**Background**

Builders of model cars, boats and small robots steer and lift with position servos of the standard hobby size. Their mounting plates, control links and receivers already exist. They want a stronger servo that drops into the same place and survives hard knocks at the wheel or joint. We plan to sell 200,000 a year. The maker is a small-gear and moulding shop that assembles by hand. It cannot lap or grind bores under 3 mm after hardening.

**Goals**

- Turn a control arm through 270° as commanded by standard pulses of 500 to 2500 µs, and survive being driven past either end.
- Give at least 1.9 N m at stall on 6.8 V. Everyday load is up to 0.5 N m; stalls last up to one second.
- Move 60° unloaded within 0.14 s at 6.8 V and 0.2 s at 4.8 V.
- Keep free play at the arm within 0.5°.
- Let the user set and remove the arm with hand tools, with no slack between arm and shaft. It takes M3 ball links at 20 and 24 mm from the axis.
- Cost no more than 12 euros to make.

**Constraints**

- The body passes a 42 x 21 mm window in a plate; a soft lead exit may bend on the way. Four M4 screws hold it, at 49.5 x 10 mm.
- The output axis lies on the long centreline, 10 mm from the centre of the hole pattern.
- It reaches no more than 32 mm below the plate's mounting face.
- The shaft end is the standard 25-tooth spline, 5.9 mm across and tapped M3, so that other arms fit.
- Supply and signal share the standard three-contact plug, good for 3 A lasting and 5 A peak.
- Mass with arm, without lead: 80 g at most.
- Splashes, mud and dust; air up to 40 °C.

**Design reasoning**

**What stall and speed ask of the gearing**

A brushed motor 17 mm across and 17 long gives 0.016 N m at 5.3 A and runs at 21,000 rpm on 6.8 V. The plug allows 5 A peak, so the controller holds the motor to 4 A, or 0.012 N m. With 75 per cent efficiency assumed, 1.9 N m needs at least 1.9 / (0.012 x 0.75) = 211 : 1. A move of 60° in 0.14 s is 71 rpm, which allows at most 294 : 1. I choose 240 : 1, which gives 2.16 N m.

A coreless motor with a magnetic angle sensor would also work, but the 12 euro aim decides for the plain brushed motor and a potentiometer.

At stall the link pulls with 2.16 / 0.020 = 108 N at the nearer hole. Everyday load is under a quarter of that.

**Four meshes in a 20 mm wide body**

The room inside the covers has 8.7 mm radius ends. At module 0.6 the output gear's 27 teeth reach 8.46 mm; 28 would reach 8.76 and touch the wall. With a 9-tooth pinion the last mesh therefore gives 3 : 1.

Three meshes would leave 80 : 1 for the other two, about 9 : 1 each. Even at module 0.3 that means wheels over 21 mm across. So there are four meshes: 8/41 and 11/49 at module 0.3, 10/35 at 0.4 and 9/27 at 0.6.

The first and third gears share a centre pin and the second turns on an end pin. The motor pinion stands 1.65 mm from the end pin's axis, so this pin cannot run down into the deck. It sits in a raised boss, and the second wheel is a cup that fits over it.

**Depth below the plate**

Motor and potentiometer stand side by side under the gear deck, with the control board beneath them. From the screw heads up to the motor's seat the stack is 22 mm, and the ears' underside is at 28. A motor 5 mm longer would bring this to 33 and break the 32 mm limit.

**Holding the pins apart**

At stall the output mesh pushes the third gear sideways with 2.16 / 0.0081 = 267 N, and the third mesh adds about 110 N the same way. A 2 mm pin held only in the deck would bend under 267 x 6.1 + 110 x 10.1 = 2,740 N mm, about 3,500 MPa. So each pin is held at both ends: pressed into the deck, and standing in a brass bush in the top cover.

A moulded middle case would be cheaper. But the deck takes about 150 N on 2.9 mm of pin, beside a warm motor, and creep would open the gear centres. The middle case is therefore aluminium 6061-T6. The covers are 30 per cent glass-filled polyamide at half the density, which serves mass and cost.

**Gears by load**

- The first two wheels see about 9 and 32 N at the teeth and are aluminium 7075-T6. The first pinion is 42CrMo4 and the motor pinion brass.
- The third mesh carries 110 N on 2 mm of width: 110 / (2 x 0.4), times a form factor of about 3.6, is 500 MPa at the root. That is the yield of 7075, so the third wheel is case-hardened 16MnCr5, and the second and third pinions are 42CrMo4 like the first, with a yield of about 900 MPa. All three pinions are toughened before cutting, so that their bores can be reamed last.
- The output gear and shaft are one piece of phosphor bronze. Its root stress is about 267 / (5.2 x 0.6) x 3.5 = 300 MPa. Soft bronze would yield at that, so a hard-drawn temper must still be specified.

A hob needs run-out, so wheel and pinion are separate. In the three gears between motor and output, the pinion's teeth are turned down over part of their length and pressed into a matching hole. The lands centre the wheel and the flanks key it.

**Shaft, stops and angle sensing**

Two bearings, 8.5 mm apart, carry the shaft. Below, the bronze gear itself runs on a hardened steel sleeve 8 mm across, pressed onto a stub of the deck. Above, a 6 x 13 x 3.5 ball bearing sits in the top cover. The potentiometer's shaft passes up through the stub into a D socket, so it fits one way only.

A 40° lug under the gear meets a 44° block in the case, leaving 276°. That is 3° past each end of the commanded range and inside the potentiometer's 300°.

**An arm without slack**

A spline that slides on needs play. A centre screw would press the arm down but leave that play. I slit the horn's hub and draw it together with two M2 cross screws, one from each side. The centre hole stays free for an M3 screw.

**Keeping water out**

A silicone gasket lies at each case joint. Its 1 mm bead is squeezed to 0.8, and plastic lands round the screws meet the metal so that tightening cannot crush it. An O-ring seals the shaft, and a rubber grommet seals and grips the lead.

**Making 200,000 a year**

- Covers: injection moulded with 0.6 to 1° of draft; the bearing and bush seats are cored to size.
- Middle case: sawn from an extrusion, milled from both ends, reamed, tapped and anodised.
- Gears: turned, reamed or broached, then hobbed. The three gears' pinions are pressed into their wheels before their bores are reamed to size.
- Stub sleeve: turned, case-hardened and ground.
- Horn: milled from flat bar, broached, tapped, slit and anodised.
- Gaskets and grommet: compression moulded. Label: die cut.
- Pin bushes: turned and reamed.
- Control board: etched FR4, parts placed and reflowed; these parts and the program aren't in the model yet.
- Bought: motor, potentiometer, ball bearing, dowel pins, O-ring, screws, and the plug on its lead.

**Order of assembly**

1. Press the pins into the middle case and the sleeve onto its stub. Fit the motor with its pinion and screw it fast.
2. Add the first and second gears, then grease the sleeve and add the output gear. The third gear follows, because its wheel overhangs the output gear.
3. Add the upper bearing, O-ring, grease, gasket and top cover with its bushes.
4. Push the potentiometer up into its socket. It floats about 0.2 mm until the shaft centres it, and is then screwed fast.
5. Add the lower gasket and the board, solder on the lead, which is already threaded through the grommet, and fit the grommet and bottom cover. Four 2 x 32 mm thread-forming screws pass through the bottom cover and middle case and thread into the top cover.
6. Stick on the label and clamp the horn.

**Check against the brief**

- Travel 270°: met, 276° between stops. Following the pulses depends on the controller's program; this and knocks against the stops are to be tested.
- Stall torque 1.9 N m: 2.16 by calculation, less up to 0.1 x 419 x 0.004 = 0.17 for friction in the shaft's plain lower bearing, with the link square to the arm. The 1.99 left and the 75 per cent efficiency are to be tested.
- Speed: 60° takes 0.114 s at 6.8 V and 0.162 s at 4.8 V at full running speed. Starting and braking must fit in the remainder; to be tested.
- Play 0.5°: 0.46° by calculation before tolerances, to be measured. The teeth alone give 0.30°. Hardened bores cannot be lapped here and would leave 0.03 mm play on the pins. That would let the third gear pivot about its driving teeth and move its pinion's teeth by 0.03 x 9.7 / 7 = 0.042 mm. At 8.1 mm radius that adds 0.29°, and with the other pins I estimate 0.7°. So the pinions are toughened, not hardened, and their bores are reamed last and paired with sorted pins to at most 0.006 mm play. Slack of 0.01 mm in the shaft's lower bearing and about 0.02 in the upper one moves the output teeth by (0.01 x 7.15 + 0.02 x 1.35) / 8.5 = 0.012 mm, or 0.08°, so 0.30 + 0.40 x 0.006 / 0.03 + 0.08 = 0.46° is left. Just 0.006 mm more backlash at the output mesh would use up the margin, so tolerances on teeth and centres must be worked out before release. The pinions' softer teeth may wear sooner, which is to be tested.
- Arm: met for the M3 holes at 20 and 24 mm and for hand tools. The clamp's grip at stall is to be tested.
- Window, holes, axis and spline: met. The body is 40 x 20 mm, the 4.4 mm holes stand at 49.5 x 10, the axis is 10 mm from their centre, and the spline has 25 teeth, 5.9 mm across, tapped M3; the rubber lead exit stands out 4 mm and bends.
- Depth: met, 28 of 32 mm.
- Plug: to be tested. The 4 A limit lies under the 5 A peak, but the controller's program must hold it and cut off a lasting stall.
- Mass 80 g: estimated at 67 to 73 g; to be weighed.
- Everyday load: 0.5 N m, with up to 0.04 more for friction in the plain lower bearing, takes about 1.0 A, or 1.3 W in the winding. Temperature in 40 °C air: to be tested.
- One-second stalls: both bearings hold by calculation with a square link; the rest is to be tested. Where the link pull opposes the tooth force, the lower bearing sees (267 x 7.15 + 108 x 7.6) / 8.5 = 321 N with the link level with the arm. Where the two act the same way, the upper one sees (267 x 1.35 + 108 x 16.1) / 8.5 = 247 N. A ball 5 mm above the arm raises the link by 7.75 mm and adds 108 x 7.75 / 8.5 = 98 N to both: 419 and 345 N. A 6 x 10 ball bearing, with a static rating near 220 N, would fall short in either place. So the lower bearing is solid bronze on a hardened sleeve, which can bear the 419 / (8 x 2.3) = 23 MPa (even soft bronze yields only at about 130), and the upper one is a 6 x 13 x 3.5 ball bearing, rated near 440 N. A slanting link pulls harder and reaches that rating about 40° off square, so a stronger upper bearing has to be found. Each gear is paired with a sleeve to at most 0.01 mm clearance. Repeated stalls will wear the bearings and the bronze teeth; this wear is to be tested.
- Hard knocks at the wheel or joint: not shown. They can exceed the stall load, so their peak torque must be set against the teeth, pins and bearings, then tested.
- Splashes, mud and dust: to be tested.
- Cost: not costed; parts and hand assembly must be priced against the 12 euros. The brushed motor, potentiometer and moulded covers serve it.

Other trade-offs: the third wheel is not ground after hardening, so its press fit scatters and loose ones need sorting. The bushes' 0.04 mm press in moulded bosses leaves little room for error, and creep of these bosses under repeated stalls is to be tested. The centre pin's boss takes about 227 / (4 x 1.9) = 30 MPa, so a larger bush should be worked out first. Only the grommet grips the lead.

design.py (build123d, millimetres) builds the pieces and their assembly, and ends with product, the parts list, where each made piece names the folder of its shop programs. Its other words: bodies: what moves as one, the first standing still; joins: how the copies of a body hold; joints: a tree, each at 0 in the pose drawn; stops: copies that meet at the end of a range; couples: gears, screws, belts and cables; cables: drawn only; order: each copy with the way it comes from, and how far; show: about six seconds of the product at work; yearly: how many are made in a year; spec: the ratings, loads, sizes and flows of such a product. Part 1 of 2:

FILE: design.py
"""Standard-size 20 kg digital servo with a clamping horn."""
from functools import cache
from math import acos, cos, degrees, pi, radians, sin, tan
from typing import NamedTuple

from build123d import *

# Case. Levels are heights above the screw heads, on which it stands.
LENGTH, WIDTH, CORNER_R, BASE_R, WALL, DRAFT = 40, 20, 1.2, 0.7, 1.2, 1
BASE_Z, TRAY_Z, CASE_Z, RIM_Z, COVER_Z, ROOF_Z = 0.5, 7.8, 8.2, 27.6, 28, 40.9
OUTPUT_X = 10
ROOM_R = 8.7  # round ends of the room in both covers
SCREW_X, SCREW_Y, SCREW_L, SCREW_HEAD_D, SCREW_HEAD_H = 17.7, 7.7, 32, 3.7, 1.6
SCREW_CLEAR, SCREW_PILOT, LAND_D = 2.2, 1.6, 3.4
GASKET_T = CASE_Z - TRAY_Z
BEAD_R, BEAD_W, BEAD_H, REBATE_R, REBATE_H = 8.8, 0.5, 1, 9.45, 0.4  # each gasket's bead is squeezed to 0.8 in its rebate, and bulges to both sides

# Top cover
EAR_SPAN, EAR_W, EAR_T, EAR_R = 54.5, 18.2, 3.1, 2.2
MOUNT_X, MOUNT_Y, MOUNT_D, MOUNT_GAP = 49.5, 10, 4.4, 2.4  # standard servo mounting holes
RIB_W, RIB_H, RIB_FLAT, RIB_L, RIB_TOE = 1.4, 2, 1.3, 6, 0.5
SHOULDER = (-20, 37.3), (-3, 40), (12.8, 40.5), (20, 37)  # x, z: an arc, then the rear slope
ROOF_FRONT, ROOF_BACK, ROOF_W, ROOF_SLOPE, ROOF_LEAN, ROOF_RISE = -16.3, 18.4, 17.6, 24, 4, 0.5
STEP_X, STEP_H, BAY_X, BAY_R, EDGE_R = -2.7, 0.2, -3.6, 3.4, 0.3
LABEL_X, LABEL_L, LABEL_W, LABEL_R, LABEL_T = -9.6, 11, 15.6, 1, 0.2
BOSS_D, BOSS_Z, BOSS_LEAN, BOSS_FILLET = 15, 43.2, 4, 0.6
COLLAR_D, COLLAR_Z, SHAFT_HOLE = 9, 43.6, 6.3
SEAT_Z, BUSH_BOSS_D, WEB_T, MOUTH = 37.7, 6, 0.9, 0.2
SEAL_D, SEAL_H, SEAL_LEAD, ORING_CORD = 7.6, 1.4, 0.3, 1

# Gear train, 240 : 1
PRESSURE_ANGLE, SHIFT, PRESS, MOTOR_PRESS = 20, 0.4, 0.02, 0.005


class Teeth(NamedTuple):
    module: float
    count: int
    shift: float
    backlash: float = 0

    @property
    def pitch_r(self):
        return self.module * self.count / 2

    @property
    def tip_r(self):
        return self.pitch_r + self.module * (1 + self.shift)

    @property
    def root_r(self):
        return self.tip_r - 2.25 * self.module


class Gear(NamedTuple):
    """A pinion whose cut-down teeth are pressed into its wheel, which their broad lands centre. Levels are (from, to)."""
    wheel: Teeth
    pinion: Teeth
    wheel_z: tuple
    hub_z: tuple
    pinion_z: tuple
    spigot_d: float
    pilot_d: float


# Backlash is widest at the motor, whose seat is cut from the other side, and closest at the output, where it shows.
MOTOR_PINION, MOTOR_PINION_Z = Teeth(0.3, 8, SHIFT), (26, 28)
FIRST = Gear(Teeth(0.3, 41, -SHIFT, 0.08), Teeth(0.3, 11, SHIFT), (26.6, 27.8), (26.6, 27.8), (26.5, 29.8), 3.2, 2.8)
SECOND = Gear(Teeth(0.3, 49, -SHIFT, 0.05), Teeth(0.4, 10, SHIFT), (28.2, 29.5), (28.2, 34.8), (32.4, 37.6), 3.9, 3.4)
THIRD = Gear(Teeth(0.4, 35, -SHIFT, 0.025), Teeth(0.6, 9, SHIFT), (35.5, 37.5), (35.5, 37.5), (29.9, 37.6), 5.2, 4.5)
OUTPUT, OUTPUT_Z = Teeth(0.6, 27, -SHIFT, 0.025), (29.9, 35.1)
HUB_D, CUP_D, CUP_Z = 9, 7.2, 32.5  # the second wheel is a cup over the end pin's boss
CENTRE_X = OUTPUT_X - OUTPUT.pitch_r - THIRD.pinion.pitch_r
END_X = CENTRE_X - THIRD.wheel.pitch_r - SECOND.pinion.pitch_r
MOTOR_X = CENTRE_X - FIRST.wheel.pitch_r - MOTOR_PINION.pitch_r
PIN_D, PIN_LEAD, CENTRE_PIN_L, END_PIN_L = 2, 0.35, 16, 10  # ISO 8734 dowels, m6 (up to 0.008 over), pressed into holes reamed H7
PIN_PLAY, PIN_CHAMFER, PIN_TOP, PIN_ROOM = 0.03, 0.15, 39.5, 0.2
GEAR_BORE, BUSH_BORE = PIN_D + 0.01, PIN_D + PIN_PLAY  # the gears are paired with sorted pins, 0.004 to 0.008 over, which leaves them 0.006 at most
BUSH_D, BUSH_L, BUSH_PRESS = 4, 1.9, 0.04

# Output shaft
SPLINE_TEETH, SPLINE_D, SPLINE_ROOT, SPLINE_FLAT, SPLINE_L = 25, 5.9, 5.3, 0.09, 4  # standard 25T servo spline with vee teeth, tapped M3
SPLINE_LEAD, LEAD_IN, CENTRE_THREAD, CENTRE_DEPTH = 0.8, 0.4, 3, 6.5
BEARING_BORE, BEARING_D, BEARING_W, INNER_RING_D, UPPER_BEARING_Z = 6, 13, 3.5, 7.9, 37.9  # 686
BEARING_FIT, END_FLOAT = 0.01, 0.2  # the inner ring slides on this much free
STUB_SLEEVE_D, STUB_SLEEVE_H, STUB_PRESS, STUB_PLAY = 8, 2.5, 0.01, 0.01  # the gear's own bronze runs on this sleeve and rests on its end
JOURNAL_D = BEARING_BORE - BEARING_FIT
SHOULDER_D, RELIEF_D, RELIEF_H = 6.6, 6.8, 0.3
KEY_FLAT, KEY_GRIP, KEY_SLOT, SOCKET_PILOT, SOCKET_DEPTH, CHIP_ROOM = 1, 0.04, 0.4, 2.4, 2.2, 1
TRAVEL, LUG_ANGLE, LUG_R, LUG_H = 276, 40, (5.2, 6.7), 1.7

# Middle case, inside
CAVITY_X, CAVITY_R, MOTOR_Z, SCREW_SEAT_Z, WELL_Z, PIN_BOSS_Z, DECK_Z, HOOD_Z, LIP_Z, STUB_Z = 9.1, 8.7, 22, 23.6, 26.1, 26.4, 27.9, 28.3, 29.6, 32.3
LIP_R, DECK_R, WELL_R, STOP_FILLET, PIN_BOSS_D, END_BOSS_D = ROOM_R - 0.02, 7.8, 6.6, 1.1, 4.4, 6.6
HOOD_D, MOTOR_SEAT_H, PIN_PILOT, PIN_PILOT_H = 4, 1.5, 1.5, 0.5
SMALL_THREAD, SMALL_CLEAR, SMALL_SEAT_D = 1.6, 1.8, 3.6

# Motor, potentiometer and board
MOTOR_D, MOTOR_L, MOTOR_BOSS_D, MOTOR_SHAFT_D, MOTOR_END_D, MOTOR_FLAT, MOTOR_SCREW_Y, TAB_Y = 17, 17, 4.5, 1.5, 1.2, 0.5, 5.5, 5.5
POT_D, POT_H, POT_BUSH_D, POT_SHAFT_D, POT_SCREW_Y, POT_LUG_X, POT_LUG_L = 12, 4.5, 4, 3, 6.2, -4, 2.5
POT_HOLE, POT_CLEAR = 4.4, 2  # the potentiometer floats until the output shaft has centred it, and is then screwed fast
BOARD_X, BOARD_W, BOARD_R, BOARD_T, BOARD_Z = (-16, 16), 14.4, 4, 0.8, 3.8
TAB_HOLE, WIRE_HOLE, LEAD_PAD_X, POT_PAD_X, POT_PAD_Y, PAD_PITCH = 1.5, 0.9, 1.5, 9.5, 5.6, 2.5
GUIDE_X, GUIDE_R, GUIDE_H, REST_X, REST_Y, FLOOR_R = 4.5, 7.7, 2, 15, 2.5, 2

# Lead
WIRE_D, BOW_R = 1.3, 4.5
GROMMET_W, GROMMET_H, FLANGE, FLANGE_T, PAD_L, SLEEVE_L, END_WALL_X = 6, 3.2, 0.8, 1, 3, 4, 17.6
GROMMET_SQUEEZE, GROMMET_HOLE, GROMMET_PITCH = 0.4, 1.1, 1.7
LEAD_Z = TRAY_Z - (GROMMET_H - GROMMET_SQUEEZE) / 2
PLUG_L, PLUG_W, PLUG_T, PLUG_PITCH = 14, 7.9, 2.6, 2.54  # standard servo plug
PLUG_AT, PLUG_HEADING, PLUG_TILT = (62.9, 29.6), -42, 20
LOOP = (26, 7, 95), (21, 36, 120), (7, 51.7, 150), (-2.5, 57.3, 147), (-5.6, 60.4, 85), (-2.4, 62.1, -5), (9, 59.7, -13), (19, 57.3, -14), (36, 52, -24)  # x, y, heading

# Horn
HORN_Z, HORN_T, HORN_ANGLE = 44, 6, 7 * 360 / SPLINE_TEETH
HORN_D, ARM_W, ARM_T, NECK_R, HORN_CHAMFER = 15.2, 7.2, 3.8, 8, 0.4
LINK_X, LINK_THREAD, PAD_W, PAD_H = (20, 24), 3, 5.6, 1.7
SLIT_W, RELIEF_X, RELIEF_HOLE, CENTRE_HOLE, RECESS_D, RECESS_H = 0.8, 8.7, 3.2, 3.2, 8.4, 1
HORN_PLAY, HORN_PILOT, HORN_MOUTH, HORN_TEETH_L = 0.03, 5.35, 6.1, 3.5  # the clamp takes up the play; the teeth end short of the floor
CLAMP_X, CLAMP_Z, CLAMP_SEAT, CLAMP_THREAD, CLAMP_L, NOTCH_X, NOTCH_H, NOTCH_W, NOTCH_R = 4.9, 2, 2.8, 2, 6, 2, 4, 6.5, 1.1


def polar(r, angle):
    return r * cos(radians(angle)), r * sin(radians(angle))


UP = Align.CENTER, Align.CENTER, Align.MIN
DOWN = Align.CENTER, Align.CENTER, Align.MAX
SCREWS = [(x, y) for x in (-SCREW_X, SCREW_X) for y in (-SCREW_Y, SCREW_Y)]
MOTOR_SCREWS = [(MOTOR_X, y) for y in (-MOTOR_SCREW_Y, MOTOR_SCREW_Y)]
POT_SCREWS = [(OUTPUT_X, y) for y in (-POT_SCREW_Y, POT_SCREW_Y)]
TABS = [(MOTOR_X, y) for y in (-TAB_Y, TAB_Y)]
PINS = [(CENTRE_X, 0), (END_X, 0)]
LEAD_PADS = [(LEAD_PAD_X, k * PAD_PITCH) for k in (-1, 0, 1)]
POT_PADS = [(POT_PAD_X + k * PAD_PITCH, POT_PAD_Y) for k in (-1, 0, 1)]
STOP_ANGLE = 360 - TRAVEL - LUG_ANGLE
SHAFT_TOP = HORN_Z + SPLINE_L
SOCKET_X, SOCKET_Z = (KEY_FLAT - KEY_GRIP - POT_SHAFT_D / 2) / 2, OUTPUT_Z[0] + STUB_SLEEVE_H + RELIEF_H


def level(z):
    return Plane.XY.offset(z)


def oval(r):
    """The plan of the case's inside: round about the output and its mirror image."""
    with BuildSketch() as plan:
        SlotCenterToCenter(2 * OUTPUT_X, 2 * r)
    return plan.sketch


def lands(gap=0):
    """Round the screws both covers pass through their gaskets and bear on the middle case"""
    with BuildSketch() as plan:
        with Locations(SCREWS):
            Circle(LAND_D / 2 + gap)
        add(oval(REBATE_R - gap), mode=Mode.SUBTRACT)
    return plan.sketch


def sector(r, angle):
    with BuildSketch() as plan:
        with BuildLine():
            Polyline(polar(r, -angle / 2), (0, 0), polar(r, angle / 2))
            CenterArc((0, 0), r, -angle / 2, angle)
        make_face()
    return plan.sketch


@cache
def tooth_outline(teeth, thinner=0, tip_r=None):
    """Involute teeth, one of them centred on +x."""
    pressure, tip_r = radians(PRESSURE_ANGLE), tip_r or teeth.tip_r
    base_r = teeth.pitch_r * cos(pressure)
    start_r, pitch = max(base_r, teeth.root_r), 360 / teeth.count

    def half(r):
        roll = acos(min(base_r / r, 1))
        thick = pi / 2 + 2 * teeth.shift * tan(pressure) - (teeth.backlash + thinner) / teeth.module
        return degrees(thick / teeth.count + tan(pressure) - pressure - tan(roll) + roll)

    radii = [start_r + (tip_r - start_r) * (k / 4) ** 1.5 for k in range(5)]
    foot = half(start_r)
    with BuildLine(mode=Mode.PRIVATE) as tooth:
        for side in (-1, 1):
            Spline([polar(r, side * half(r)) for r in radii])
            if start_r > teeth.root_r:
                Line(polar(teeth.root_r, side * foot), polar(start_r, side * foot))
        CenterArc((0, 0), tip_r, -half(tip_r), 2 * half(tip_r))
        CenterArc((0, 0), teeth.root_r, foot, pitch - 2 * foot)
    return Face(Wire([edge.rotate(Axis.Z, k * pitch) for k in range(teeth.count) for edge in tooth.edges()]))


@cache
def spline_outline(play=0):
    """Vee teeth with a flat at tip and root, one of them centred on +x."""
    pitch, tip_r, root_r = 360 / SPLINE_TEETH, SPLINE_D / 2 + play, SPLINE_ROOT / 2 + play
    tip, root = degrees(SPLINE_FLAT / SPLINE_D), pitch / 2 - degrees(SPLINE_FLAT / SPLINE_ROOT)
    tooth = (root_r, -root), (tip_r, -tip), (tip_r, tip), (root_r, root)
    with BuildSketch() as plan:
        Polygon([polar(r, k * pitch + angle) for k in range(SPLINE_TEETH) for r, angle in tooth], align=None)
    return plan.face()


def flatted(d, flat):
    """The section of a shaft with one flat, which faces +x."""
    with BuildSketch() as plan:
        Circle(d / 2)
        split(bisect_by=Plane.YZ.offset(flat), keep=Keep.BOTTOM)
    return plan.face()


def under_shoulder(rise):
    """All that lies under the top cover's curved shoulder and rear slope, moved up by rise."""
    front, middle, crest, back = [(x, z + rise) for x, z in SHOULDER]
    with BuildPart() as below:
        with BuildSketch(Plane.XZ) as side:
            with BuildLine():
                ThreePointArc(front, middle, crest)
                Polyline(crest, back, (back[0], 0), (front[0], 0), front)
            make_face()
            fillet(side.vertices().sort_by(Axis.Y)[-1], CORNER_R)
        extrude(amount=WIDTH, both=True)
    return below.part


def roof(inset):
    """The raised roof with its sloping front and back; with an inset, the room under it."""
    top, depth = ROOF_Z - inset, 5
    (crest_x, crest_z), (back_x, back_z) = SHOULDER[2:]
    fall = (crest_z - back_z) / (back_x - crest_x)
    knee_x = crest_x + (crest_z + ROOF_RISE - ROOF_Z) / fall - inset / 4
    with BuildPart() as block:
        for down in (0, depth):
            front = ROOF_FRONT + inset - down * tan(radians(ROOF_SLOPE))
            lean = down * tan(radians(ROOF_LEAN)) - inset
            with BuildSketch(level(top - down)), Locations(((front + ROOF_BACK + lean) / 2, 0)):
                RectangleRounded(ROOF_BACK + lean - front, ROOF_W + 2 * lean, CORNER_R)
        loft(ruled=True)
        split(bisect_by=Plane((knee_x, 0, top), z_dir=(fall, 0, 1)), keep=Keep.BOTTOM)
        fillet(block.edges().sort_by_distance((knee_x, 0, top))[0], CORNER_R)
        fillet([e for e in block.edges() if e.bounding_box().min.Z > top - 3.5], EDGE_R)
    return block.part


def ear():
    with BuildPart() as lug:
        with BuildSketch(level(COVER_Z)) as plan:
            with Locations((LENGTH / 2 - WALL, 0)):
                Rectangle((EAR_SPAN - LENGTH) / 2 + WALL, EAR_W, align=(Align.MIN, Align.CENTER))
            fillet(plan.vertices().group_by(Axis.X)[-1], EAR_R)
        extrude(amount=EAR_T, taper=DRAFT)
        fillet(lug.edges().group_by(Axis.Z)[-1].sort_by(Axis.X)[1:], EDGE_R)
        with Locations([(MOUNT_X / 2, y / 2, COVER_Z) for y in (-MOUNT_Y, MOUNT_Y)]):
            flare = EAR_T * tan(radians(DRAFT))
            Cone(MOUNT_D / 2, MOUNT_D / 2 + flare, EAR_T, align=UP, mode=Mode.SUBTRACT)
        with BuildSketch(level(COVER_Z + EAR_T)), Locations([(MOUNT_X / 2, y / 2) for y in (-MOUNT_Y, MOUNT_Y)]):
            Rectangle(MOUNT_D, MOUNT_GAP + 2 * flare, align=(Align.MIN, Align.CENTER))
        extrude(amount=-EAR_T, taper=DRAFT, mode=Mode.SUBTRACT)
        with BuildSketch(Plane.XZ), Locations((LENGTH / 2, COVER_Z + EAR_T)):
            Polygon((-1, -1), (RIB_L, -1), (RIB_L, RIB_TOE), (RIB_FLAT, RIB_H), (-1, RIB_H), align=None)
        extrude(amount=RIB_W / 2, both=True)
        fillet([e for e in lug.edges() if e.bounding_box().min.Z > COVER_Z + EAR_T + RIB_TOE / 2 and e.center().X > LENGTH / 2 and abs(e.center().Y) > RIB_W / 4], EDGE_R / 2)
    return lug.part


@cache
def top_cover_body():
    """The outside of the top cover, still solid."""
    with BuildPart() as body:
        with BuildSketch(level(COVER_Z)):
            RectangleRounded(LENGTH, WIDTH, CORNER_R)
        extrude(amount=ROOF_Z - COVER_Z, taper=DRAFT * 0.6)
        add(under_shoulder(0), mode=Mode.INTERSECT)
        fillet([e for e in body.edges() if e.bounding_box().min.Z > COVER_Z + 1], EDGE_R)
        add(roof(0))
        with BuildSketch(level(ROOF_Z)):  # the front of the roof lies a step lower
            with Locations((STEP_X, 0)):
                Rectangle(LENGTH, WIDTH, align=(Align.MAX, Align.CENTER))
            with Locations((BAY_X, 0)):
                Circle(BAY_R)
        extrude(amount=-STEP_H, mode=Mode.SUBTRACT)
        with BuildSketch(level(ROOF_Z - STEP_H)):  # field for the label
            with Locations((LABEL_X, 0)):
                RectangleRounded(LABEL_L + 0.3, LABEL_W + 0.3, LABEL_R)
            with Locations((BAY_X - 0.3, 0)):
                Circle(BAY_R - 1)
        extrude(amount=-LABEL_T, mode=Mode.SUBTRACT)
        with Locations((OUTPUT_X, 0, BOSS_Z)):
            Cone(BOSS_D / 2 + 5.5 * tan(radians(BOSS_LEAN)), BOSS_D / 2, 5.5, align=DOWN, rotation=(0, 0, 180))
        fillet(body.edges(Select.NEW), BOSS_FILLET)
        fillet(body.edges().filter_by(GeomType.CIRCLE).filter_by(lambda e: abs(e.radius - BOSS_D / 2) < 0.01), EDGE_R)
        with Locations((OUTPUT_X, 0, BOSS_Z)):
            Cylinder(COLLAR_D / 2, COLLAR_Z - BOSS_Z, align=UP)
        with PolarLocations(0, 2):
            add(ear())
    return body.part


def make_top_cover():
    with BuildPart() as room:
        add(under_shoulder(-WALL))
        add(roof(WALL))
        with BuildSketch(level(LIP_Z)):
            add(oval(ROOM_R))
        extrude(amount=ROOF_Z - STEP_H - WALL - LIP_Z, taper=DRAFT * 0.6, mode=Mode.INTERSECT)
        with BuildSketch(level(COVER_Z)):  # without draft where it nests on the middle case's lip
            add(oval(ROOM_R))
        extrude(amount=LIP_Z - COVER_Z)
        with BuildSketch(level(SEAT_Z)):  # bearing housing, bosses for the bushes and the webs between them
            with Locations((OUTPUT_X, 0)):
                Circle(BEARING_D / 2 + WALL)
            with Locations(PINS):
                Circle(BUSH_BOSS_D / 2)
            with Locations((CENTRE_X, 0)):
                Rectangle(2 * (CENTRE_X - END_X), WEB_T)
                Rectangle(OUTPUT_X - CENTRE_X, BUSH_BOSS_D - 1, align=(Align.MIN, Align.CENTER))  # fills the narrow gap to the housing
            with Locations(PINS):
                Rectangle(WEB_T, WIDTH)
        extrude(amount=ROOF_Z - SEAT_Z, mode=Mode.SUBTRACT)
    with BuildPart() as cover:
        add(top_cover_body())
        add(room.part, mode=Mode.SUBTRACT)
        with BuildSketch(level(COVER_Z)):
            add(oval(REBATE_R))
        extrude(amount=REBATE_H, mode=Mode.SUBTRACT)
        extrude(level(RIM_Z) * lands(), GASKET_T)
        bearing_top = UPPER_BEARING_Z + BEARING_W
        for d, z in (BEARING_D, bearing_top + END_FLOAT), (SEAL_D, bearing_top + SEAL_H), (SHAFT_HOLE, COLLAR_Z):
            with Locations((OUTPUT_X, 0, SEAT_Z)):
                Cylinder(d / 2, z - SEAT_Z, align=UP, mode=Mode.SUBTRACT)
        with Locations((OUTPUT_X, 0, SEAT_Z)):  # lead-ins for the bearing and the O-ring
            Cone(BEARING_D / 2 + MOUTH, BEARING_D / 2, MOUTH, align=UP, mode=Mode.SUBTRACT)
        with Locations((OUTPUT_X, 0, bearing_top + END_FLOAT)):
            Cone(SEAL_D / 2 + MOUTH, SEAL_D / 2, SEAL_LEAD, align=UP, mode=Mode.SUBTRACT)
        with Locations(level(SEAT_Z)), Locations(PINS):
            Cylinder(BUSH_D / 2, BUSH_L, align=UP, mode=Mode.SUBTRACT)
            Cylinder(PIN_D / 2 + 0.1, PIN_TOP + PIN_ROOM - SEAT_Z, align=UP, mode=Mode.SUBTRACT)
        with Locations(level(RIM_Z)), Locations(SCREWS):
            Cone(SCREW_PILOT / 2 + 0.05, SCREW_PILOT / 2 - 0.05, 8, align=UP, mode=Mode.SUBTRACT)
    return cover.part


def make_pin_bush():
    """Spreads a gear pin's load into the top cover, and takes the gears' end thrust"""
    with BuildPart() as bush:
        Cylinder((BUSH_D + BUSH_PRESS) / 2, BUSH_L, align=UP)
        chamfer(bush.edges().group_by(Axis.Z)[-1], 2 * MOUTH, MOUTH / 2, reference=bush.faces().filter_by(GeomType.CYLINDER)[0])
        with Locations(Plane.XY.rotated((180, 0, 0))):
            CounterSinkHole(BUSH_BORE / 2, BUSH_BORE / 2 + PIN_CHAMFER, counter_sink_angle=90)
    return bush.part

def make_label():
    with BuildPart() as label:
        with BuildSketch():
            RectangleRounded(LABEL_L, LABEL_W, LABEL_R)
        extrude(amount=LABEL_T)
    return label.part


def deck_plan():
    """The floor inside the lip. It leaves the foot of the bearing stub, and the block that the output gear's lug meets."""
    with BuildSketch() as plan:
        add(oval(DECK_R))
        with Locations((OUTPUT_X, 0)):
            Circle(SHOULDER_D / 2, mode=Mode.SUBTRACT)
            add(sector(ROOM_R, STOP_ANGLE), mode=Mode.SUBTRACT)
        fillet(plan.vertices().filter_by(lambda v: v.X > OUTPUT_X + 1), STOP_FILLET)
    return plan.sketch


def cavity_plan():
    with BuildSketch() as plan:
        SlotCenterToCenter(2 * CAVITY_X, 2 * CAVITY_R)
    return plan.sketch

def make_middle_case():
    with BuildPart() as case:
        with BuildSketch(level(CASE_Z)):
            RectangleRounded(LENGTH, WIDTH, CORNER_R)
        extrude(amount=RIM_Z - CASE_Z)
        with BuildSketch(level(RIM_Z)):  # the top cover nests on this lip
            add(oval(LIP_R))
        extrude(amount=LIP_Z - RIM_Z)
        chamfer(case.edges().group_by(Axis.Z)[-1], MOUTH)
        extrude(level(DECK_Z) * deck_plan(), LIP_Z - DECK_Z, dir=(0, 0, 1), mode=Mode.SUBTRACT)
        with Locations((OUTPUT_X, 0, DECK_Z)):
            Cylinder(SHOULDER_D / 2, OUTPUT_Z[0] - DECK_Z, align=UP)
            Cylinder((BEARING_BORE + STUB_PRESS) / 2, STUB_Z - DECK_Z, align=UP)
        chamfer(case.edges().group_by(Axis.Z)[-1], MOUTH)
        with Locations((END_X, 0, DECK_Z)):
            Cylinder(END_BOSS_D / 2, STUB_Z - DECK_Z, align=UP)
        with Locations((CENTRE_X, 0, WELL_Z)):  # well for the first wheel
            Cylinder(WELL_R, STUB_Z, align=UP, mode=Mode.SUBTRACT)
            Cylinder(PIN_BOSS_D / 2, PIN_BOSS_Z - WELL_Z, align=UP)
        with BuildSketch(level(CASE_Z)):
            add(cavity_plan())
        extrude(amount=MOTOR_Z - CASE_Z, mode=Mode.SUBTRACT)
        with BuildSketch(level(CASE_Z)):
            add(oval(REBATE_R))
        extrude(amount=REBATE_H, mode=Mode.SUBTRACT)
        with Locations((MOTOR_X, 0, MOTOR_Z)):  # centres the motor and hoods its pinion
            Cylinder(MOTOR_BOSS_D / 2, MOTOR_SEAT_H, align=UP, mode=Mode.SUBTRACT)
            Cylinder(HOOD_D / 2, HOOD_Z - MOTOR_Z, align=UP, mode=Mode.SUBTRACT)
        with Locations(level(DECK_Z)), Locations(MOTOR_SCREWS):
            CounterBoreHole(SMALL_CLEAR / 2, SMALL_SEAT_D / 2, DECK_Z - SCREW_SEAT_Z)
        with Locations((CENTRE_X, 0, PIN_TOP - CENTRE_PIN_L), (END_X, 0, PIN_TOP - END_PIN_L)):  # the pins are pressed home in blind holes
            Cylinder(PIN_D / 2, END_PIN_L, align=UP, mode=Mode.SUBTRACT)
            Cylinder(PIN_PILOT / 2, PIN_PILOT_H, align=DOWN, mode=Mode.SUBTRACT)
        holes = (SCREWS, SCREW_CLEAR), (POT_SCREWS, SMALL_THREAD), ([(OUTPUT_X, 0)], POT_HOLE)
        for places, d in holes:
            with Locations(places):
                Hole(d / 2)
    return case.part


def make_stub_sleeve():
    """Hardened journal for the output gear, pressed on the middle case's stub."""
    return ring(BEARING_BORE, STUB_SLEEVE_D, STUB_SLEEVE_H)


def make_gasket():
    with BuildPart() as gasket:
        with BuildSketch():
            RectangleRounded(LENGTH, WIDTH, CORNER_R)
            add(oval(BEAD_R), mode=Mode.SUBTRACT)
            add(lands(0.1), mode=Mode.SUBTRACT)
        extrude(amount=GASKET_T)
        with BuildSketch():  # the bead seals, inside the screw holes
            add(oval(BEAD_R + BEAD_W))
            add(oval(BEAD_R), mode=Mode.SUBTRACT)
        extrude(amount=BEAD_H)
    return gasket.part


@cache
def bottom_cover_body():
    """The outside of the bottom cover, still solid."""
    with BuildPart() as body:
        with BuildSketch(level(TRAY_Z)):
            RectangleRounded(LENGTH, WIDTH, CORNER_R)
        extrude(amount=BASE_Z - TRAY_Z, taper=DRAFT)
        with BuildSketch(level(SCREW_HEAD_H)), GridLocations(LENGTH, WIDTH, 2, 2):  # corners cut away for the screw heads
            reach = LENGTH / 2 - SCREW_X
            RectangleRounded(4 * reach, 4 * reach, reach)
        extrude(amount=-SCREW_HEAD_H, mode=Mode.SUBTRACT)
        fillet(body.edges().group_by(Axis.Z)[0], BASE_R)
    return body.part


def make_bottom_cover():
    floor, tongue_r = BASE_Z + WALL, CAVITY_R - 0.15
    guides = [Location((GUIDE_X, 0), a) for a in (-90, 90)]  # their tongues register in the middle case
    with BuildPart() as room:
        with BuildSketch(level(TRAY_Z)):
            add(oval(ROOM_R))
            split(bisect_by=Plane.YZ.offset(END_WALL_X), keep=Keep.BOTTOM)  # flat seat for the grommet's flange
        extrude(amount=floor - TRAY_Z, taper=DRAFT)
        fillet(room.edges().group_by(Axis.Z)[0], FLOOR_R)
        with BuildSketch(level(TRAY_Z)), Locations((LENGTH / 2, 0)):
            Rectangle(2 * SLEEVE_L, GROMMET_W - GROMMET_SQUEEZE)
        extrude(amount=GROMMET_SQUEEZE - GROMMET_H, taper=DRAFT)
    with BuildPart() as cover:
        add(bottom_cover_body())
        add(room.part, mode=Mode.SUBTRACT)
        with BuildSketch(level(TRAY_Z)), Locations(guides), Locations((GUIDE_R, 0)):
            Rectangle(ROOM_R + 0.3 - GUIDE_R, 2, align=(Align.MIN, Align.CENTER))
        extrude(amount=floor - 0.2 - TRAY_Z, taper=-DRAFT)
        with BuildSketch(level(TRAY_Z)), Locations(guides), Locations((GUIDE_R, 0)):
            Rectangle(tongue_r - GUIDE_R, 2, align=(Align.MIN, Align.CENTER))
        extrude(amount=GUIDE_H, taper=DRAFT)
        with BuildSketch(level(floor - 0.2)), Locations((REST_X, -REST_Y), (REST_X, REST_Y)):  # the grommet presses the board's end on these rests
            Rectangle(END_WALL_X - REST_X, WEB_T, align=(Align.MIN, Align.CENTER))
        extrude(amount=BOARD_Z - floor + 0.2)
        extrude(level(TRAY_Z) * lands(), GASKET_T)
        with Locations(level(CASE_Z)), Locations(SCREWS):
            Cone(SCREW_CLEAR / 2, SCREW_CLEAR / 2 + 0.08, CASE_Z - SCREW_HEAD_H, align=DOWN, mode=Mode.SUBTRACT)
    return cover.part


def wire_holes():
    with BuildSketch(Plane.YZ) as holes, GridLocations(GROMMET_PITCH, 0, 3, 1):
        Circle(GROMMET_HOLE / 2)
    return holes.sketch


def make_grommet():
    # Along x from the inside of the end wall, about the middle of the lead. It grips and seals each wire
    wall = LENGTH / 2 - END_WALL_X
    with BuildPart() as grommet:
        with BuildSketch(Plane.YZ):
            Rectangle(GROMMET_W, GROMMET_H)
        extrude(amount=wall)
        for x, length in (-PAD_L, PAD_L), (wall, FLANGE_T):  # the inner flange is a pad that reaches over the board's end
            with BuildSketch(Plane.YZ.offset(x)), Locations((0, GROMMET_H / 2)):
                RectangleRounded(GROMMET_W + 2 * FLANGE, GROMMET_H + FLANGE / 2, 0.5, align=(Align.CENTER, Align.MAX))
            extrude(amount=length)
        with BuildSketch(Plane.YZ.offset(wall + FLANGE_T)):
            RectangleRounded(GROMMET_W, GROMMET_H, 1)
        extrude(amount=SLEEVE_L - FLANGE_T, taper=2)
        extrude(wire_holes(), 2 * SLEEVE_L, both=True, mode=Mode.SUBTRACT)
    return grommet.part


def motor_pinion_hole():
    return flatted(MOTOR_END_D - MOTOR_PRESS, MOTOR_FLAT)


def make_motor_pinion():
    with BuildPart() as pinion:
        for outline, mode in (tooth_outline(MOTOR_PINION), Mode.ADD), (motor_pinion_hole(), Mode.SUBTRACT):
            extrude(outline, MOTOR_PINION_Z[1] - MOTOR_PINION_Z[0], dir=(0, 0, 1), mode=mode)
    return pinion.part


def spigot_span(gear):
    """From and to, on the pinion, of the cut-down teeth: through the wheel's hub to the nearer end."""
    (low, high), (hub_low, hub_high) = gear.pinion_z, gear.hub_z
    return (0, hub_high - low) if hub_low - low < high - hub_high else (hub_low - low, high - low)


def pinion_of(gear):
    start, end = spigot_span(gear)
    with BuildPart() as pinion:
        extrude(tooth_outline(gear.pinion), gear.pinion_z[1] - gear.pinion_z[0], dir=(0, 0, 1))
        with BuildSketch(level(start)):
            Circle(gear.pinion.tip_r + 1)
            Circle(gear.spigot_d / 2, mode=Mode.SUBTRACT)
        extrude(amount=end - start, mode=Mode.SUBTRACT)
        Hole(GEAR_BORE / 2)
    return pinion.part


def wheel_hole(gear):
    return tooth_outline(gear.pinion, PRESS, (gear.spigot_d - PRESS) / 2)


def wheel_of(gear):
    width, height = gear.wheel_z[1] - gear.wheel_z[0], gear.hub_z[1] - gear.hub_z[0]
    with BuildPart() as wheel:
        extrude(tooth_outline(gear.wheel), width, dir=(0, 0, 1))
        Cylinder(HUB_D / 2, height, align=UP)
        Hole(gear.pilot_d / 2)
        extrude(wheel_hole(gear), height, dir=(0, 0, 1), mode=Mode.SUBTRACT)
    return wheel.part


def make_first_wheel():
    return wheel_of(FIRST)


def make_first_pinion():
    return pinion_of(FIRST)


def make_second_wheel():
    with BuildPart() as wheel:
        add(wheel_of(SECOND))
        Cylinder(CUP_D / 2, CUP_Z - SECOND.wheel_z[0], align=UP, mode=Mode.SUBTRACT)
    return wheel.part


def make_second_pinion():
    return pinion_of(SECOND)


def make_third_wheel():
    return wheel_of(THIRD)


def make_third_pinion():
    return pinion_of(THIRD)


def socket_plan():
    """A D, which takes the potentiometer's shaft in one position only."""
    return flatted(POT_SHAFT_D, KEY_FLAT - KEY_GRIP)


def make_output_gear():
    """Gear, shaft and spline in one; z = 0 is the gear's underside."""
    z = OUTPUT_Z[0]
    with BuildPart() as spline:
        Cylinder(SPLINE_D / 2, SPLINE_L, align=UP)
        chamfer(spline.edges().group_by(Axis.Z)[-1], SPLINE_LEAD)  # leads the O-ring and the horn on
        extrude(spline_outline(), SPLINE_L, dir=(0, 0, 1), mode=Mode.INTERSECT)
    with BuildPart() as gear:
        extrude(tooth_outline(OUTPUT), OUTPUT_Z[1] - z, dir=(0, 0, 1))
        Cylinder(SHOULDER_D / 2, UPPER_BEARING_Z - z, align=UP)
        Cylinder(JOURNAL_D / 2, HORN_Z - z, align=UP)
        chamfer(gear.edges().sort_by(Axis.Z)[-1], LEAD_IN, (JOURNAL_D - SPLINE_D) / 2, reference=gear.faces().filter_by(GeomType.CYLINDER).sort_by(Axis.Z)[-1])
        add(level(HORN_Z - z) * spline.part)
        with BuildSketch():  # stop lug
            add(sector(LUG_R[1], LUG_ANGLE), rotation=180)
            Circle(LUG_R[0], mode=Mode.SUBTRACT)
        extrude(amount=-LUG_H)
        for d, h in (STUB_SLEEVE_D + STUB_PLAY, STUB_SLEEVE_H), (RELIEF_D, SOCKET_Z - z):
            Cylinder(d / 2, h, align=UP, mode=Mode.SUBTRACT)
        extrude(socket_plan(), SOCKET_Z - z + SOCKET_DEPTH, dir=(0, 0, 1), mode=Mode.SUBTRACT)
        with Locations((SOCKET_X, 0)):
            Cylinder(SOCKET_PILOT / 2, SOCKET_Z - z + SOCKET_DEPTH + CHIP_ROOM, align=UP, mode=Mode.SUBTRACT)
        with Locations((0, 0, SHAFT_TOP - z)):
            Hole(CENTRE_THREAD / 2, CENTRE_DEPTH)
    return gear.part


def horn_plan():
    with BuildSketch() as plan:
        Circle(HORN_D / 2)
        SlotCenterPoint((LINK_X[1] / 2, 0), (LINK_X[1], 0), ARM_W)
        fillet(plan.vertices().filter_by(lambda v: 0 < v.X < HORN_D / 2), NECK_R)
    return plan.sketch


def pad_plan():
    with BuildSketch() as plan:
        SlotCenterPoint((sum(LINK_X) / 2, 0), (LINK_X[1], 0), PAD_W)
    return plan.sketch


def notch_plan():
    """The seats of both clamp screws."""
    with BuildSketch() as plan, PolarLocations(0, 2), Locations((-NOTCH_X, CLAMP_SEAT)):
        RectangleRounded(NOTCH_W, NOTCH_W, NOTCH_R, align=(Align.MAX, Align.MIN))
    return plan.sketch


def make_horn():
    """The arm lies along +x; z = 0 is the hub's underside."""
    under_arm = HORN_T - ARM_T
    with BuildPart() as horn:
        with BuildSketch(level(under_arm)):
            add(horn_plan())
        extrude(amount=ARM_T)
        Cylinder(HORN_D / 2, under_arm, align=UP)
        with BuildSketch(level(under_arm)):
            add(pad_plan())
        extrude(amount=-PAD_H)
        with Locations((0, 0, HORN_T)):
            CounterBoreHole(CENTRE_HOLE / 2, RECESS_D / 2, RECESS_H)
        chamfer(horn.edges().group_by(Axis.Z)[-1], HORN_CHAMFER)
        with Locations((0, 0, HORN_T - RECESS_H)):
            CounterSinkHole(CENTRE_HOLE / 2, CENTRE_HOLE / 2 + MOUTH, counter_sink_angle=90)
        Cylinder(HORN_PILOT / 2, SPLINE_L, align=UP, mode=Mode.SUBTRACT)
        Cone(HORN_MOUTH / 2, 0, HORN_MOUTH / 2, align=UP, mode=Mode.SUBTRACT)
        extrude(spline_outline(HORN_PLAY), HORN_TEETH_L, dir=(0, 0, 1), mode=Mode.SUBTRACT)
        with Locations([(x, 0, HORN_T) for x in LINK_X]):
            CounterSinkHole(LINK_THREAD / 2, LINK_THREAD / 2 + 0.2, counter_sink_angle=90)
        with Locations((RELIEF_X, 0)):
            Hole(RELIEF_HOLE / 2)
            Box(2 * HORN_D, SLIT_W, HORN_T, align=(Align.MAX, Align.CENTER, Align.MIN), mode=Mode.SUBTRACT)
        extrude(notch_plan(), NOTCH_H, dir=(0, 0, 1), mode=Mode.SUBTRACT)
        for side in (-1, 1):  # each clamp screw passes one jaw and threads into the other
            with Locations(Plane((-side * CLAMP_X, 0, CLAMP_Z), z_dir=(0, side, 0))):
                Cylinder(SCREW_CLEAR / 2, CLAMP_SEAT, align=UP, mode=Mode.SUBTRACT)
                Cylinder(CLAMP_THREAD / 2, HORN_D / 2, align=DOWN, mode=Mode.SUBTRACT)
    return horn.part


def make_board():
    # Parts side up; it is fitted face down
    with BuildPart() as board:
        with BuildSketch(), Locations((sum(BOARD_X) / 2, 0)):
            RectangleRounded(BOARD_X[1] - BOARD_X[0], BOARD_W, BOARD_R)
        extrude(amount=BOARD_T)
        for places, d in (TABS, TAB_HOLE), (LEAD_PADS + POT_PADS, WIRE_HOLE):
            with Locations([(x, -y) for x, y in places]):
                Hole(d / 2)
    return board.part


# Bought parts
def make_motor():
    with BuildPart() as motor:
        Cylinder(MOTOR_D / 2, MOTOR_L, align=DOWN)
        fillet(motor.edges().group_by(Axis.Z)[-1], 0.6)
        Cylinder(MOTOR_BOSS_D / 2 - 0.02, 1.2, align=UP)
        with Locations((0, 0, -MOTOR_L)):
            Cylinder(MOTOR_BOSS_D / 2, MOTOR_Z - MOTOR_L - BOARD_Z - BOARD_T, align=DOWN)  # the board seats on this boss of the plastic brush cap
            with Locations((0, -TAB_Y), (0, TAB_Y)):
                Box(1.4, 0.3, MOTOR_Z - MOTOR_L - BOARD_Z + 0.6, align=DOWN)
        Hole(MOTOR_SHAFT_D / 2 + 0.02)
        with Locations((0, -MOTOR_SCREW_Y), (0, MOTOR_SCREW_Y)):
            Hole(SMALL_THREAD / 2, 3.2)
    return motor.part


def make_motor_shaft():
    """The pinion is pressed on its flatted end, up to the shoulder."""
    shoulder, end = (z - MOTOR_Z for z in MOTOR_PINION_Z)
    with BuildPart() as shaft:
        with Locations((0, 0, shoulder)):
            Cylinder(MOTOR_SHAFT_D / 2, shoulder + MOTOR_L, align=DOWN)
        extrude(flatted(MOTOR_END_D, MOTOR_FLAT), end, dir=(0, 0, 1))
    return shaft.part


def make_potentiometer():
    with BuildPart() as pot:
        Cylinder(POT_D / 2, POT_H, align=DOWN)
        Cylinder(POT_BUSH_D / 2 - 0.03, 4, align=UP)
        Hole(POT_SHAFT_D / 2 + 0.02, 4)
        with Locations((0, -POT_SCREW_Y), (0, POT_SCREW_Y)):
            Cylinder(SMALL_SEAT_D / 2, POT_H, align=DOWN)
            Hole(POT_CLEAR / 2)
        with Locations([(POT_LUG_X, k * PAD_PITCH, -POT_H) for k in (-1, 0, 1)]):
            Box(0.4, 1.2, POT_LUG_L, align=DOWN)
    return pot.part


def make_potentiometer_shaft():
    """Its split end springs into the output gear's socket, so that the feedback has no play."""
    top = SOCKET_Z + SOCKET_DEPTH - 0.2 - MOTOR_Z
    with BuildPart() as shaft:
        extrude(flatted(POT_SHAFT_D - 0.02, KEY_FLAT), top, dir=(0, 0, 1))
        chamfer(shaft.edges().group_by(Axis.Z)[-1], 0.3)
        with Locations((0, 0, -3.95)):
            Cylinder(POT_SHAFT_D / 2, SOCKET_Z - 0.5 - MOTOR_Z + 3.95, align=UP)
        with Locations((SOCKET_X, 0, top)):
            Box(KEY_SLOT, POT_SHAFT_D + 1, 6, align=DOWN, mode=Mode.SUBTRACT)
    return shaft.part


def pin_of(length):
    with BuildPart() as pin:
        Cylinder(PIN_D / 2, length, align=UP)
        chamfer(pin.edges().sort_by(Axis.Z)[0], PIN_LEAD, PIN_LEAD * tan(radians(15)), reference=pin.faces().filter_by(GeomType.CYLINDER)[0])
        fillet(pin.edges().sort_by(Axis.Z)[-1], 0.08 * PIN_D)
    return pin.part


def make_centre_pin():
    return pin_of(CENTRE_PIN_L)


def make_end_pin():
    return pin_of(END_PIN_L)


def ring(bore, outside, width=BEARING_W):
    with BuildPart() as part:
        Cylinder(outside / 2, width, align=UP)
        Hole(bore / 2)
        chamfer(part.edges().filter_by(GeomType.CIRCLE), 0.1)
    return part.part


def make_inner_ring():
    return ring(BEARING_BORE, INNER_RING_D)


def make_outer_ring():
    return ring(INNER_RING_D + 0.05, BEARING_D)


def make_o_ring():
    with BuildPart() as o_ring:
        Torus((BEARING_BORE + ORING_CORD) / 2, ORING_CORD / 2)
    return o_ring.part


def pan_screw(d, length, head_d, head_h):
    with BuildPart() as screw:
        Cylinder(head_d / 2, head_h, align=UP)
        fillet(screw.edges().group_by(Axis.Z)[-1], head_h * 0.45)
        Cylinder(d / 2, length, align=DOWN)
        chamfer(screw.edges().group_by(Axis.Z)[0], d * 0.12)
        with BuildSketch(level(head_h)):
            Rectangle(d, d / 4)
            Rectangle(d / 4, d)
        extrude(amount=-head_h * 0.6, mode=Mode.SUBTRACT)
    return screw.part


def make_case_screw():
    return pan_screw(2, SCREW_L, SCREW_HEAD_D, SCREW_HEAD_H)


def make_motor_screw():
    return pan_screw(SMALL_THREAD, 4, 3.2, 1.3)


def make_potentiometer_screw():
    return pan_screw(SMALL_THREAD, 8, 3.2, 1.3)


def make_clamp_screw():
    with BuildPart() as screw:
        Cylinder(1.9, 2, align=UP)
        Cylinder(CLAMP_THREAD / 2, CLAMP_L, align=DOWN)
        ends = screw.edges().group_by(Axis.Z)
        chamfer(ends[0] + ends[-1], 0.2)
        with BuildSketch(), PolarLocations(1.9, 24):  # knurl
            Rectangle(0.15, 0.15, rotation=45)
        extrude(amount=2, mode=Mode.SUBTRACT)
        with BuildSketch(level(2)):
            RegularPolygon(0.75, 6, major_radius=False)
        extrude(amount=-1.1, mode=Mode.SUBTRACT)
    return screw.part

def make_plug():
    """Its nose is at x = 0, and the wires enter at -x."""
    with BuildPart() as plug:
        Box(PLUG_L, PLUG_W, PLUG_T, align=(Align.MAX, Align.CENTER, Align.MIN))
        with Locations([(0, k * PLUG_PITCH, PLUG_T / 2) for k in (-1, 0, 1)]):
            Box(12, 1, 1, mode=Mode.SUBTRACT)
            with Locations((-6, 0, PLUG_T / 2)):
                Box(4, 1.6, 0.8, mode=Mode.SUBTRACT)
    return plug.part


def meshed(angle, teeth, other, toward):
    """The angle at which the other gear, which lies in the direction toward, meshes with this one."""
    return toward + 180 - 180 / other.count - (angle - toward) * teeth.count / other.count


def on_pin(x, z, angle):
    return Location((x, 0, z), (0, 0, angle))


THIRD_ANGLE = meshed(0, OUTPUT, THIRD.pinion, 180)
SECOND_ANGLE = meshed(THIRD_ANGLE, THIRD.wheel, SECOND.pinion, 180)
FIRST_ANGLE = meshed(SECOND_ANGLE, SECOND.wheel, FIRST.pinion, 0)
MOTOR_ANGLE = meshed(FIRST_ANGLE, FIRST.wheel, MOTOR_PINION, 180)
HORN_PLACE = on_pin(OUTPUT_X, HORN_Z, HORN_ANGLE)
PLUG_PLACE = Pos(PLUG_AT) * Rot(0, 0, PLUG_HEADING) * Rot(0, PLUG_TILT, 0)

FLIP = Rot(180, 0, 0)

if __name__ == "__main__":
    gasket, clamp_screw = make_gasket(), make_clamp_screw()
    case_screw, motor_screw, pot_screw, bush = make_case_screw(), make_motor_screw(), make_potentiometer_screw(), make_pin_bush()
    assembly = Compound(children=[
        Location() * make_middle_case(),  # Middle case-1
        Location() * make_top_cover(),  # Top cover-1
        Location() * make_bottom_cover(),  # Bottom cover-1
        *[Pos(0, 0, z) * gasket for z in (RIM_Z, TRAY_Z)],  # Gasket
        *[Pos(x, y, SCREW_HEAD_H) * FLIP * case_screw for x, y in SCREWS],  # Case screw
        Pos(LABEL_X, 0, ROOF_Z - STEP_H - LABEL_T) * make_label(),  # Label-1
        Pos(MOTOR_X, 0, MOTOR_Z) * make_motor(),  # Motor-1
        on_pin(MOTOR_X, MOTOR_Z, MOTOR_ANGLE) * make_motor_shaft(),  # Motor shaft-1
        *[Pos(x, y, SCREW_SEAT_Z) * motor_screw for x, y in MOTOR_SCREWS],  # Motor screw
        on_pin(MOTOR_X, MOTOR_PINION_Z[0], MOTOR_ANGLE) * make_motor_pinion(),  # Motor pinion-1
        Pos(CENTRE_X, 0, PIN_TOP - CENTRE_PIN_L) * make_centre_pin(),  # Centre pin-1
        Pos(END_X, 0, PIN_TOP - END_PIN_L) * make_end_pin(),  # End pin-1
        *[Pos(x, y, SEAT_Z) * bush for x, y in PINS],  # Pin bush
        on_pin(CENTRE_X, FIRST.wheel_z[0], FIRST_ANGLE) * make_first_wheel(),  # First wheel-1
        on_pin(CENTRE_X, FIRST.pinion_z[0], FIRST_ANGLE) * make_first_pinion(),  # First pinion-1
        on_pin(END_X, SECOND.wheel_z[0], SECOND_ANGLE) * make_second_wheel(),  # Second wheel-1
        on_pin(END_X, SECOND.pinion_z[0], SECOND_ANGLE) * make_second_pinion(),  # Second pinion-1
        on_pin(CENTRE_X, THIRD.wheel_z[0], THIRD_ANGLE) * make_third_wheel(),  # Third wheel-1
        on_pin(CENTRE_X, THIRD.pinion_z[0], THIRD_ANGLE) * make_third_pinion(),  # Third pinion-1
        Pos(OUTPUT_X, 0, OUTPUT_Z[0]) * make_output_gear(),  # Output gear-1
        Pos(OUTPUT_X, 0, OUTPUT_Z[0]) * make_stub_sleeve(),  # Stub sleeve-1
        Pos(OUTPUT_X, 0, UPPER_BEARING_Z) * make_inner_ring(),  # Inner ring-1
        Pos(OUTPUT_X, 0, UPPER_BEARING_Z) * make_outer_ring(),  # Outer ring-1
        Pos(OUTPUT_X, 0, UPPER_BEARING_Z + BEARING_W + SEAL_H - ORING_CORD / 2) * make_o_ring(),  # O-ring-1
        Pos(OUTPUT_X, 0, MOTOR_Z) * make_potentiometer(),  # Potentiometer-1
        Pos(OUTPUT_X, 0, MOTOR_Z) * make_potentiometer_shaft(),  # Potentiometer shaft-1
        *[Pos(x, y, MOTOR_Z - POT_H) * FLIP * pot_screw for x, y in POT_SCREWS],  # Potentiometer screw
        Pos(0, 0, BOARD_Z + BOARD_T) * FLIP * make_board(),  # Board-1
        Pos(END_WALL_X, 0, LEAD_Z) * make_grommet(),  # Grommet-1
        PLUG_PLACE * make_plug(),  # Plug-1
        HORN_PLACE * make_horn(),  # Horn-1
        *[HORN_PLACE * Rot(0, 0, a) * Pos(-CLAMP_X, CLAMP_SEAT, CLAMP_Z) * Rot(-90, 0, 0) * clamp_screw for a in (0, 180)],  # Clamp screw
    ])


def lead_wire(k, colour):
    """One wire of the flat lead: from its pad, over a slack bow, through the grommet and round the loop on edge, to the plug."""
    socket = PLUG_PLACE * Pos(-PLUG_L, k * PLUG_PITCH, PLUG_T / 2)
    way = [([*LEAD_PADS[k + 1], BOARD_Z + BOARD_T], [0, 0, 1]), ([LEAD_PAD_X + BOW_R, k * PAD_PITCH, BOARD_Z + BOARD_T + BOW_R], [1, 0, 0])]
    way += [([x, k * GROMMET_PITCH, LEAD_Z], [1, 0, 0]) for x in (END_WALL_X - PAD_L, LENGTH / 2 + SLEEVE_L)]
    way += [([x, y, (1.5 + k) * WIRE_D + (2 if n == 0 else 0)], [*polar(1, heading), 0]) for n, (x, y, heading) in enumerate(LOOP)]
    way += [(list(socket.position), list(socket.x_axis.direction))]
    return {"d": WIRE_D, "finish": colour, "through": [["case", at, along] for at, along in way]}


def pot_wire(k, colour):
    lug = [OUTPUT_X + POT_LUG_X, k * PAD_PITCH, MOTOR_Z - POT_H - POT_LUG_L]
    return {"d": 0.8, "finish": colour, "through": [["case", at, [0, 0, -1]] for at in (lug, *[[*POT_PADS[k + 1], z] for z in (CASE_Z, BOARD_Z + BOARD_T)])]}


def made(folder, material, finish):
    return {"folder": folder, "material": material, "finish": finish}


def dowel(length, grams):
    return {"bought": f"hardened dowel pin {PIN_D} m6 x {length}, steel, ISO 8734", "material": "hardened steel, 60 HRC", "finish": "ground steel", "grams": grams}


def hinge(name, x, z, **more):
    return {"name": name, "type": "hinge", "on": "case", "moves": name, "at": [x, 0, z], "axis": [0, 0, 1], **more}


def couple(follows, drive, wheel, pinion, between):
    return {"follows": follows, "drive": drive, "ratio": -pinion.count / wheel.count, "between": between}


def put(*copies, way=(0, 0, 1), travel=30):
    return {"put": list(copies), "from": list(way), "travel": travel}


def gear_steps(name):
    pinion_way = (0, 0, -1) if name == "Third" else (0, 0, 1)
    return [{"group": name, "steps": [{"put": [f"{name} wheel-1"]}, put(f"{name} pinion-1", way=pinion_way)]}, put("@" + name)]


BELOW = 0, 0, -1
RATIO = FIRST.wheel.count / MOTOR_PINION.count * SECOND.wheel.count / FIRST.pinion.count * THIRD.wheel.count / SECOND.pinion.count * OUTPUT.count / THIRD.pinion.count
MOTOR = "brushed DC servo motor 17 x 17, shaft 1.5, its end 1.2 with flat, 6.8 V, 21000 rpm, stall 0.016 N m at 5.3 A"
POT = "servo potentiometer 12 mm, 5k linear, 300 deg, split D shaft 3 x 2.5"
BEARING = "ball bearing 686, 6 x 13 x 3.5"

product = {
    "name": "20 kg digital RC servo with clamping horn",
    "yearly": 200000,
    "pieces": {
        "Middle case": made("middle_case", "aluminium 6061-T6", "#d42a55 anodised aluminium"),
        "Top cover": made("top_cover", "PA6-GF30", "black plastic"),
        "Bottom cover": made("bottom_cover", "PA6-GF30", "black plastic"),
        "Gasket": made("gasket", "silicone", "#b4502d rubber"),
        "Grommet": made("grommet", "rubber EPDM", "black rubber"),
        "Label": made("label", "PET", "#e85a48 plastic"),
        "Horn": made("horn", "aluminium 6061-T6", "#bcbcc2 anodised aluminium"),
        "Motor pinion": made("motor_pinion", "brass C360", "brass"),
        "First wheel": made("first_wheel", "aluminium 7075-T6", "aluminium"),
        "First pinion": made("first_pinion", "alloy steel 42CrMo4", "steel"),
        "Second wheel": made("second_wheel", "aluminium 7075-T6", "aluminium"),
        "Second pinion": made("second_pinion", "alloy steel 42CrMo4", "steel"),
        "Third wheel": made("third_wheel", "case-hardening steel 16MnCr5", "steel"),
        "Third pinion": made("third_pinion", "alloy steel 42CrMo4", "steel"),
        "Stub sleeve": made("stub_sleeve", "case-hardening steel 16MnCr5", "ground steel"),
        "Output gear": made("output_gear", "phosphor bronze", "phosphor bronze"),
        "Pin bush": made("pin_bush", "brass C360", "brass"),
        "Board": made("board", "FR4", "green plastic"),  # the controller's program (position loop, dead time, 4 A limit, stall cut-off) is left out
        "Motor": {"bought": MOTOR, "material": "steel", "finish": "zinc steel", "grams": 14.5,
                  "threads": [{"male": False, "d": SMALL_THREAD, "pitch": 0.35, "from": [0, y, 0], "to": [0, y, -3.2]} for _, y in MOTOR_SCREWS]},
        "Motor shaft": {"bought": MOTOR, "material": "steel", "finish": "steel", "grams": 0.3},
        "Potentiometer": {"bought": POT, "material": "steel", "finish": "zinc steel", "grams": 1.2},
        "Potentiometer shaft": {"bought": POT, "material": "brass", "finish": "brass", "grams": 0.8},
        "Inner ring": {"bought": BEARING, "material": "steel", "finish": "steel", "grams": 0.6},
        "Outer ring": {"bought": BEARING, "material": "steel", "finish": "steel", "grams": 1.3},
        "Centre pin": dowel(CENTRE_PIN_L, 0.39),
        "End pin": dowel(END_PIN_L, 0.24),
        "O-ring": {"bought": "ORING 6x1"},
        "Case screw": {"bought": "thread-forming screw for plastics 2 x 32, pan head, black zinc", "material": "steel", "finish": "blackened steel", "grams": 0.8,
                       "threads": [{"male": True, "d": 2, "pitch": -0.6, "from": [0, 0, 10 - SCREW_L], "to": [0, 0, -SCREW_L]}]},
        "Motor screw": {"bought": "ISO7045 M1.6x4"},  # these three kinds are set with threadlocker
        "Potentiometer screw": {"bought": "ISO7045 M1.6x8"},
        "Clamp screw": {"bought": "ISO4762 M2x6", "finish": "stainless steel"},
        "Plug": {"bought": "servo plug on its supply lead, 6.8 V DC 3 A (5 A peak) and signal, 3 female contacts at 2.54", "material": "PA6", "finish": "black plastic", "grams": 0.5},
    },
    "bodies": {
        "case": ["Middle case-1"],
        "motor": ["Motor shaft-1", "Motor pinion-1"],
        "first gear": ["First wheel-1", "First pinion-1"],
        "second gear": ["Second wheel-1", "Second pinion-1"],
        "third gear": ["Third wheel-1", "Third pinion-1"],
        "output": ["Output gear-1", "Inner ring-1", "Potentiometer shaft-1", "Horn-1", "Clamp screw-1", "Clamp screw-2"],
    },
    "joins": [
        ["Motor pinion-1", "Motor shaft-1", "press"],  # the flat drives it; it is pressed on with the shaft's tail on an anvil, which spares the motor's bearings
        *[[f"{n} pinion-1", f"{n} wheel-1", "press"] for n in ("First", "Second", "Third")],
        ["Centre pin-1", "Middle case-1", "press"], ["End pin-1", "Middle case-1", "press"],
        ["Pin bush-1", "Top cover-1", "press"], ["Pin bush-2", "Top cover-1", "press"],
        ["Stub sleeve-1", "Middle case-1", "press"],  # the ball bearing is pushed on by hand, between shoulders
        ["Board-1", "Motor-1", "solder"], ["Label-1", "Top cover-1", "glue"], ["Horn-1", "Output gear-1", "clamp"],
    ],
    "joints": [
        hinge("motor", MOTOR_X, MOTOR_Z, range=[-RATIO * TRAVEL / 2, RATIO * TRAVEL / 2]),
        hinge("first gear", CENTRE_X, FIRST.wheel_z[0]),
        hinge("second gear", END_X, SECOND.wheel_z[0]),
        hinge("third gear", CENTRE_X, THIRD.wheel_z[0]),
        hinge("output", OUTPUT_X, UPPER_BEARING_Z, range=[-TRAVEL / 2, TRAVEL / 2]),
    ],
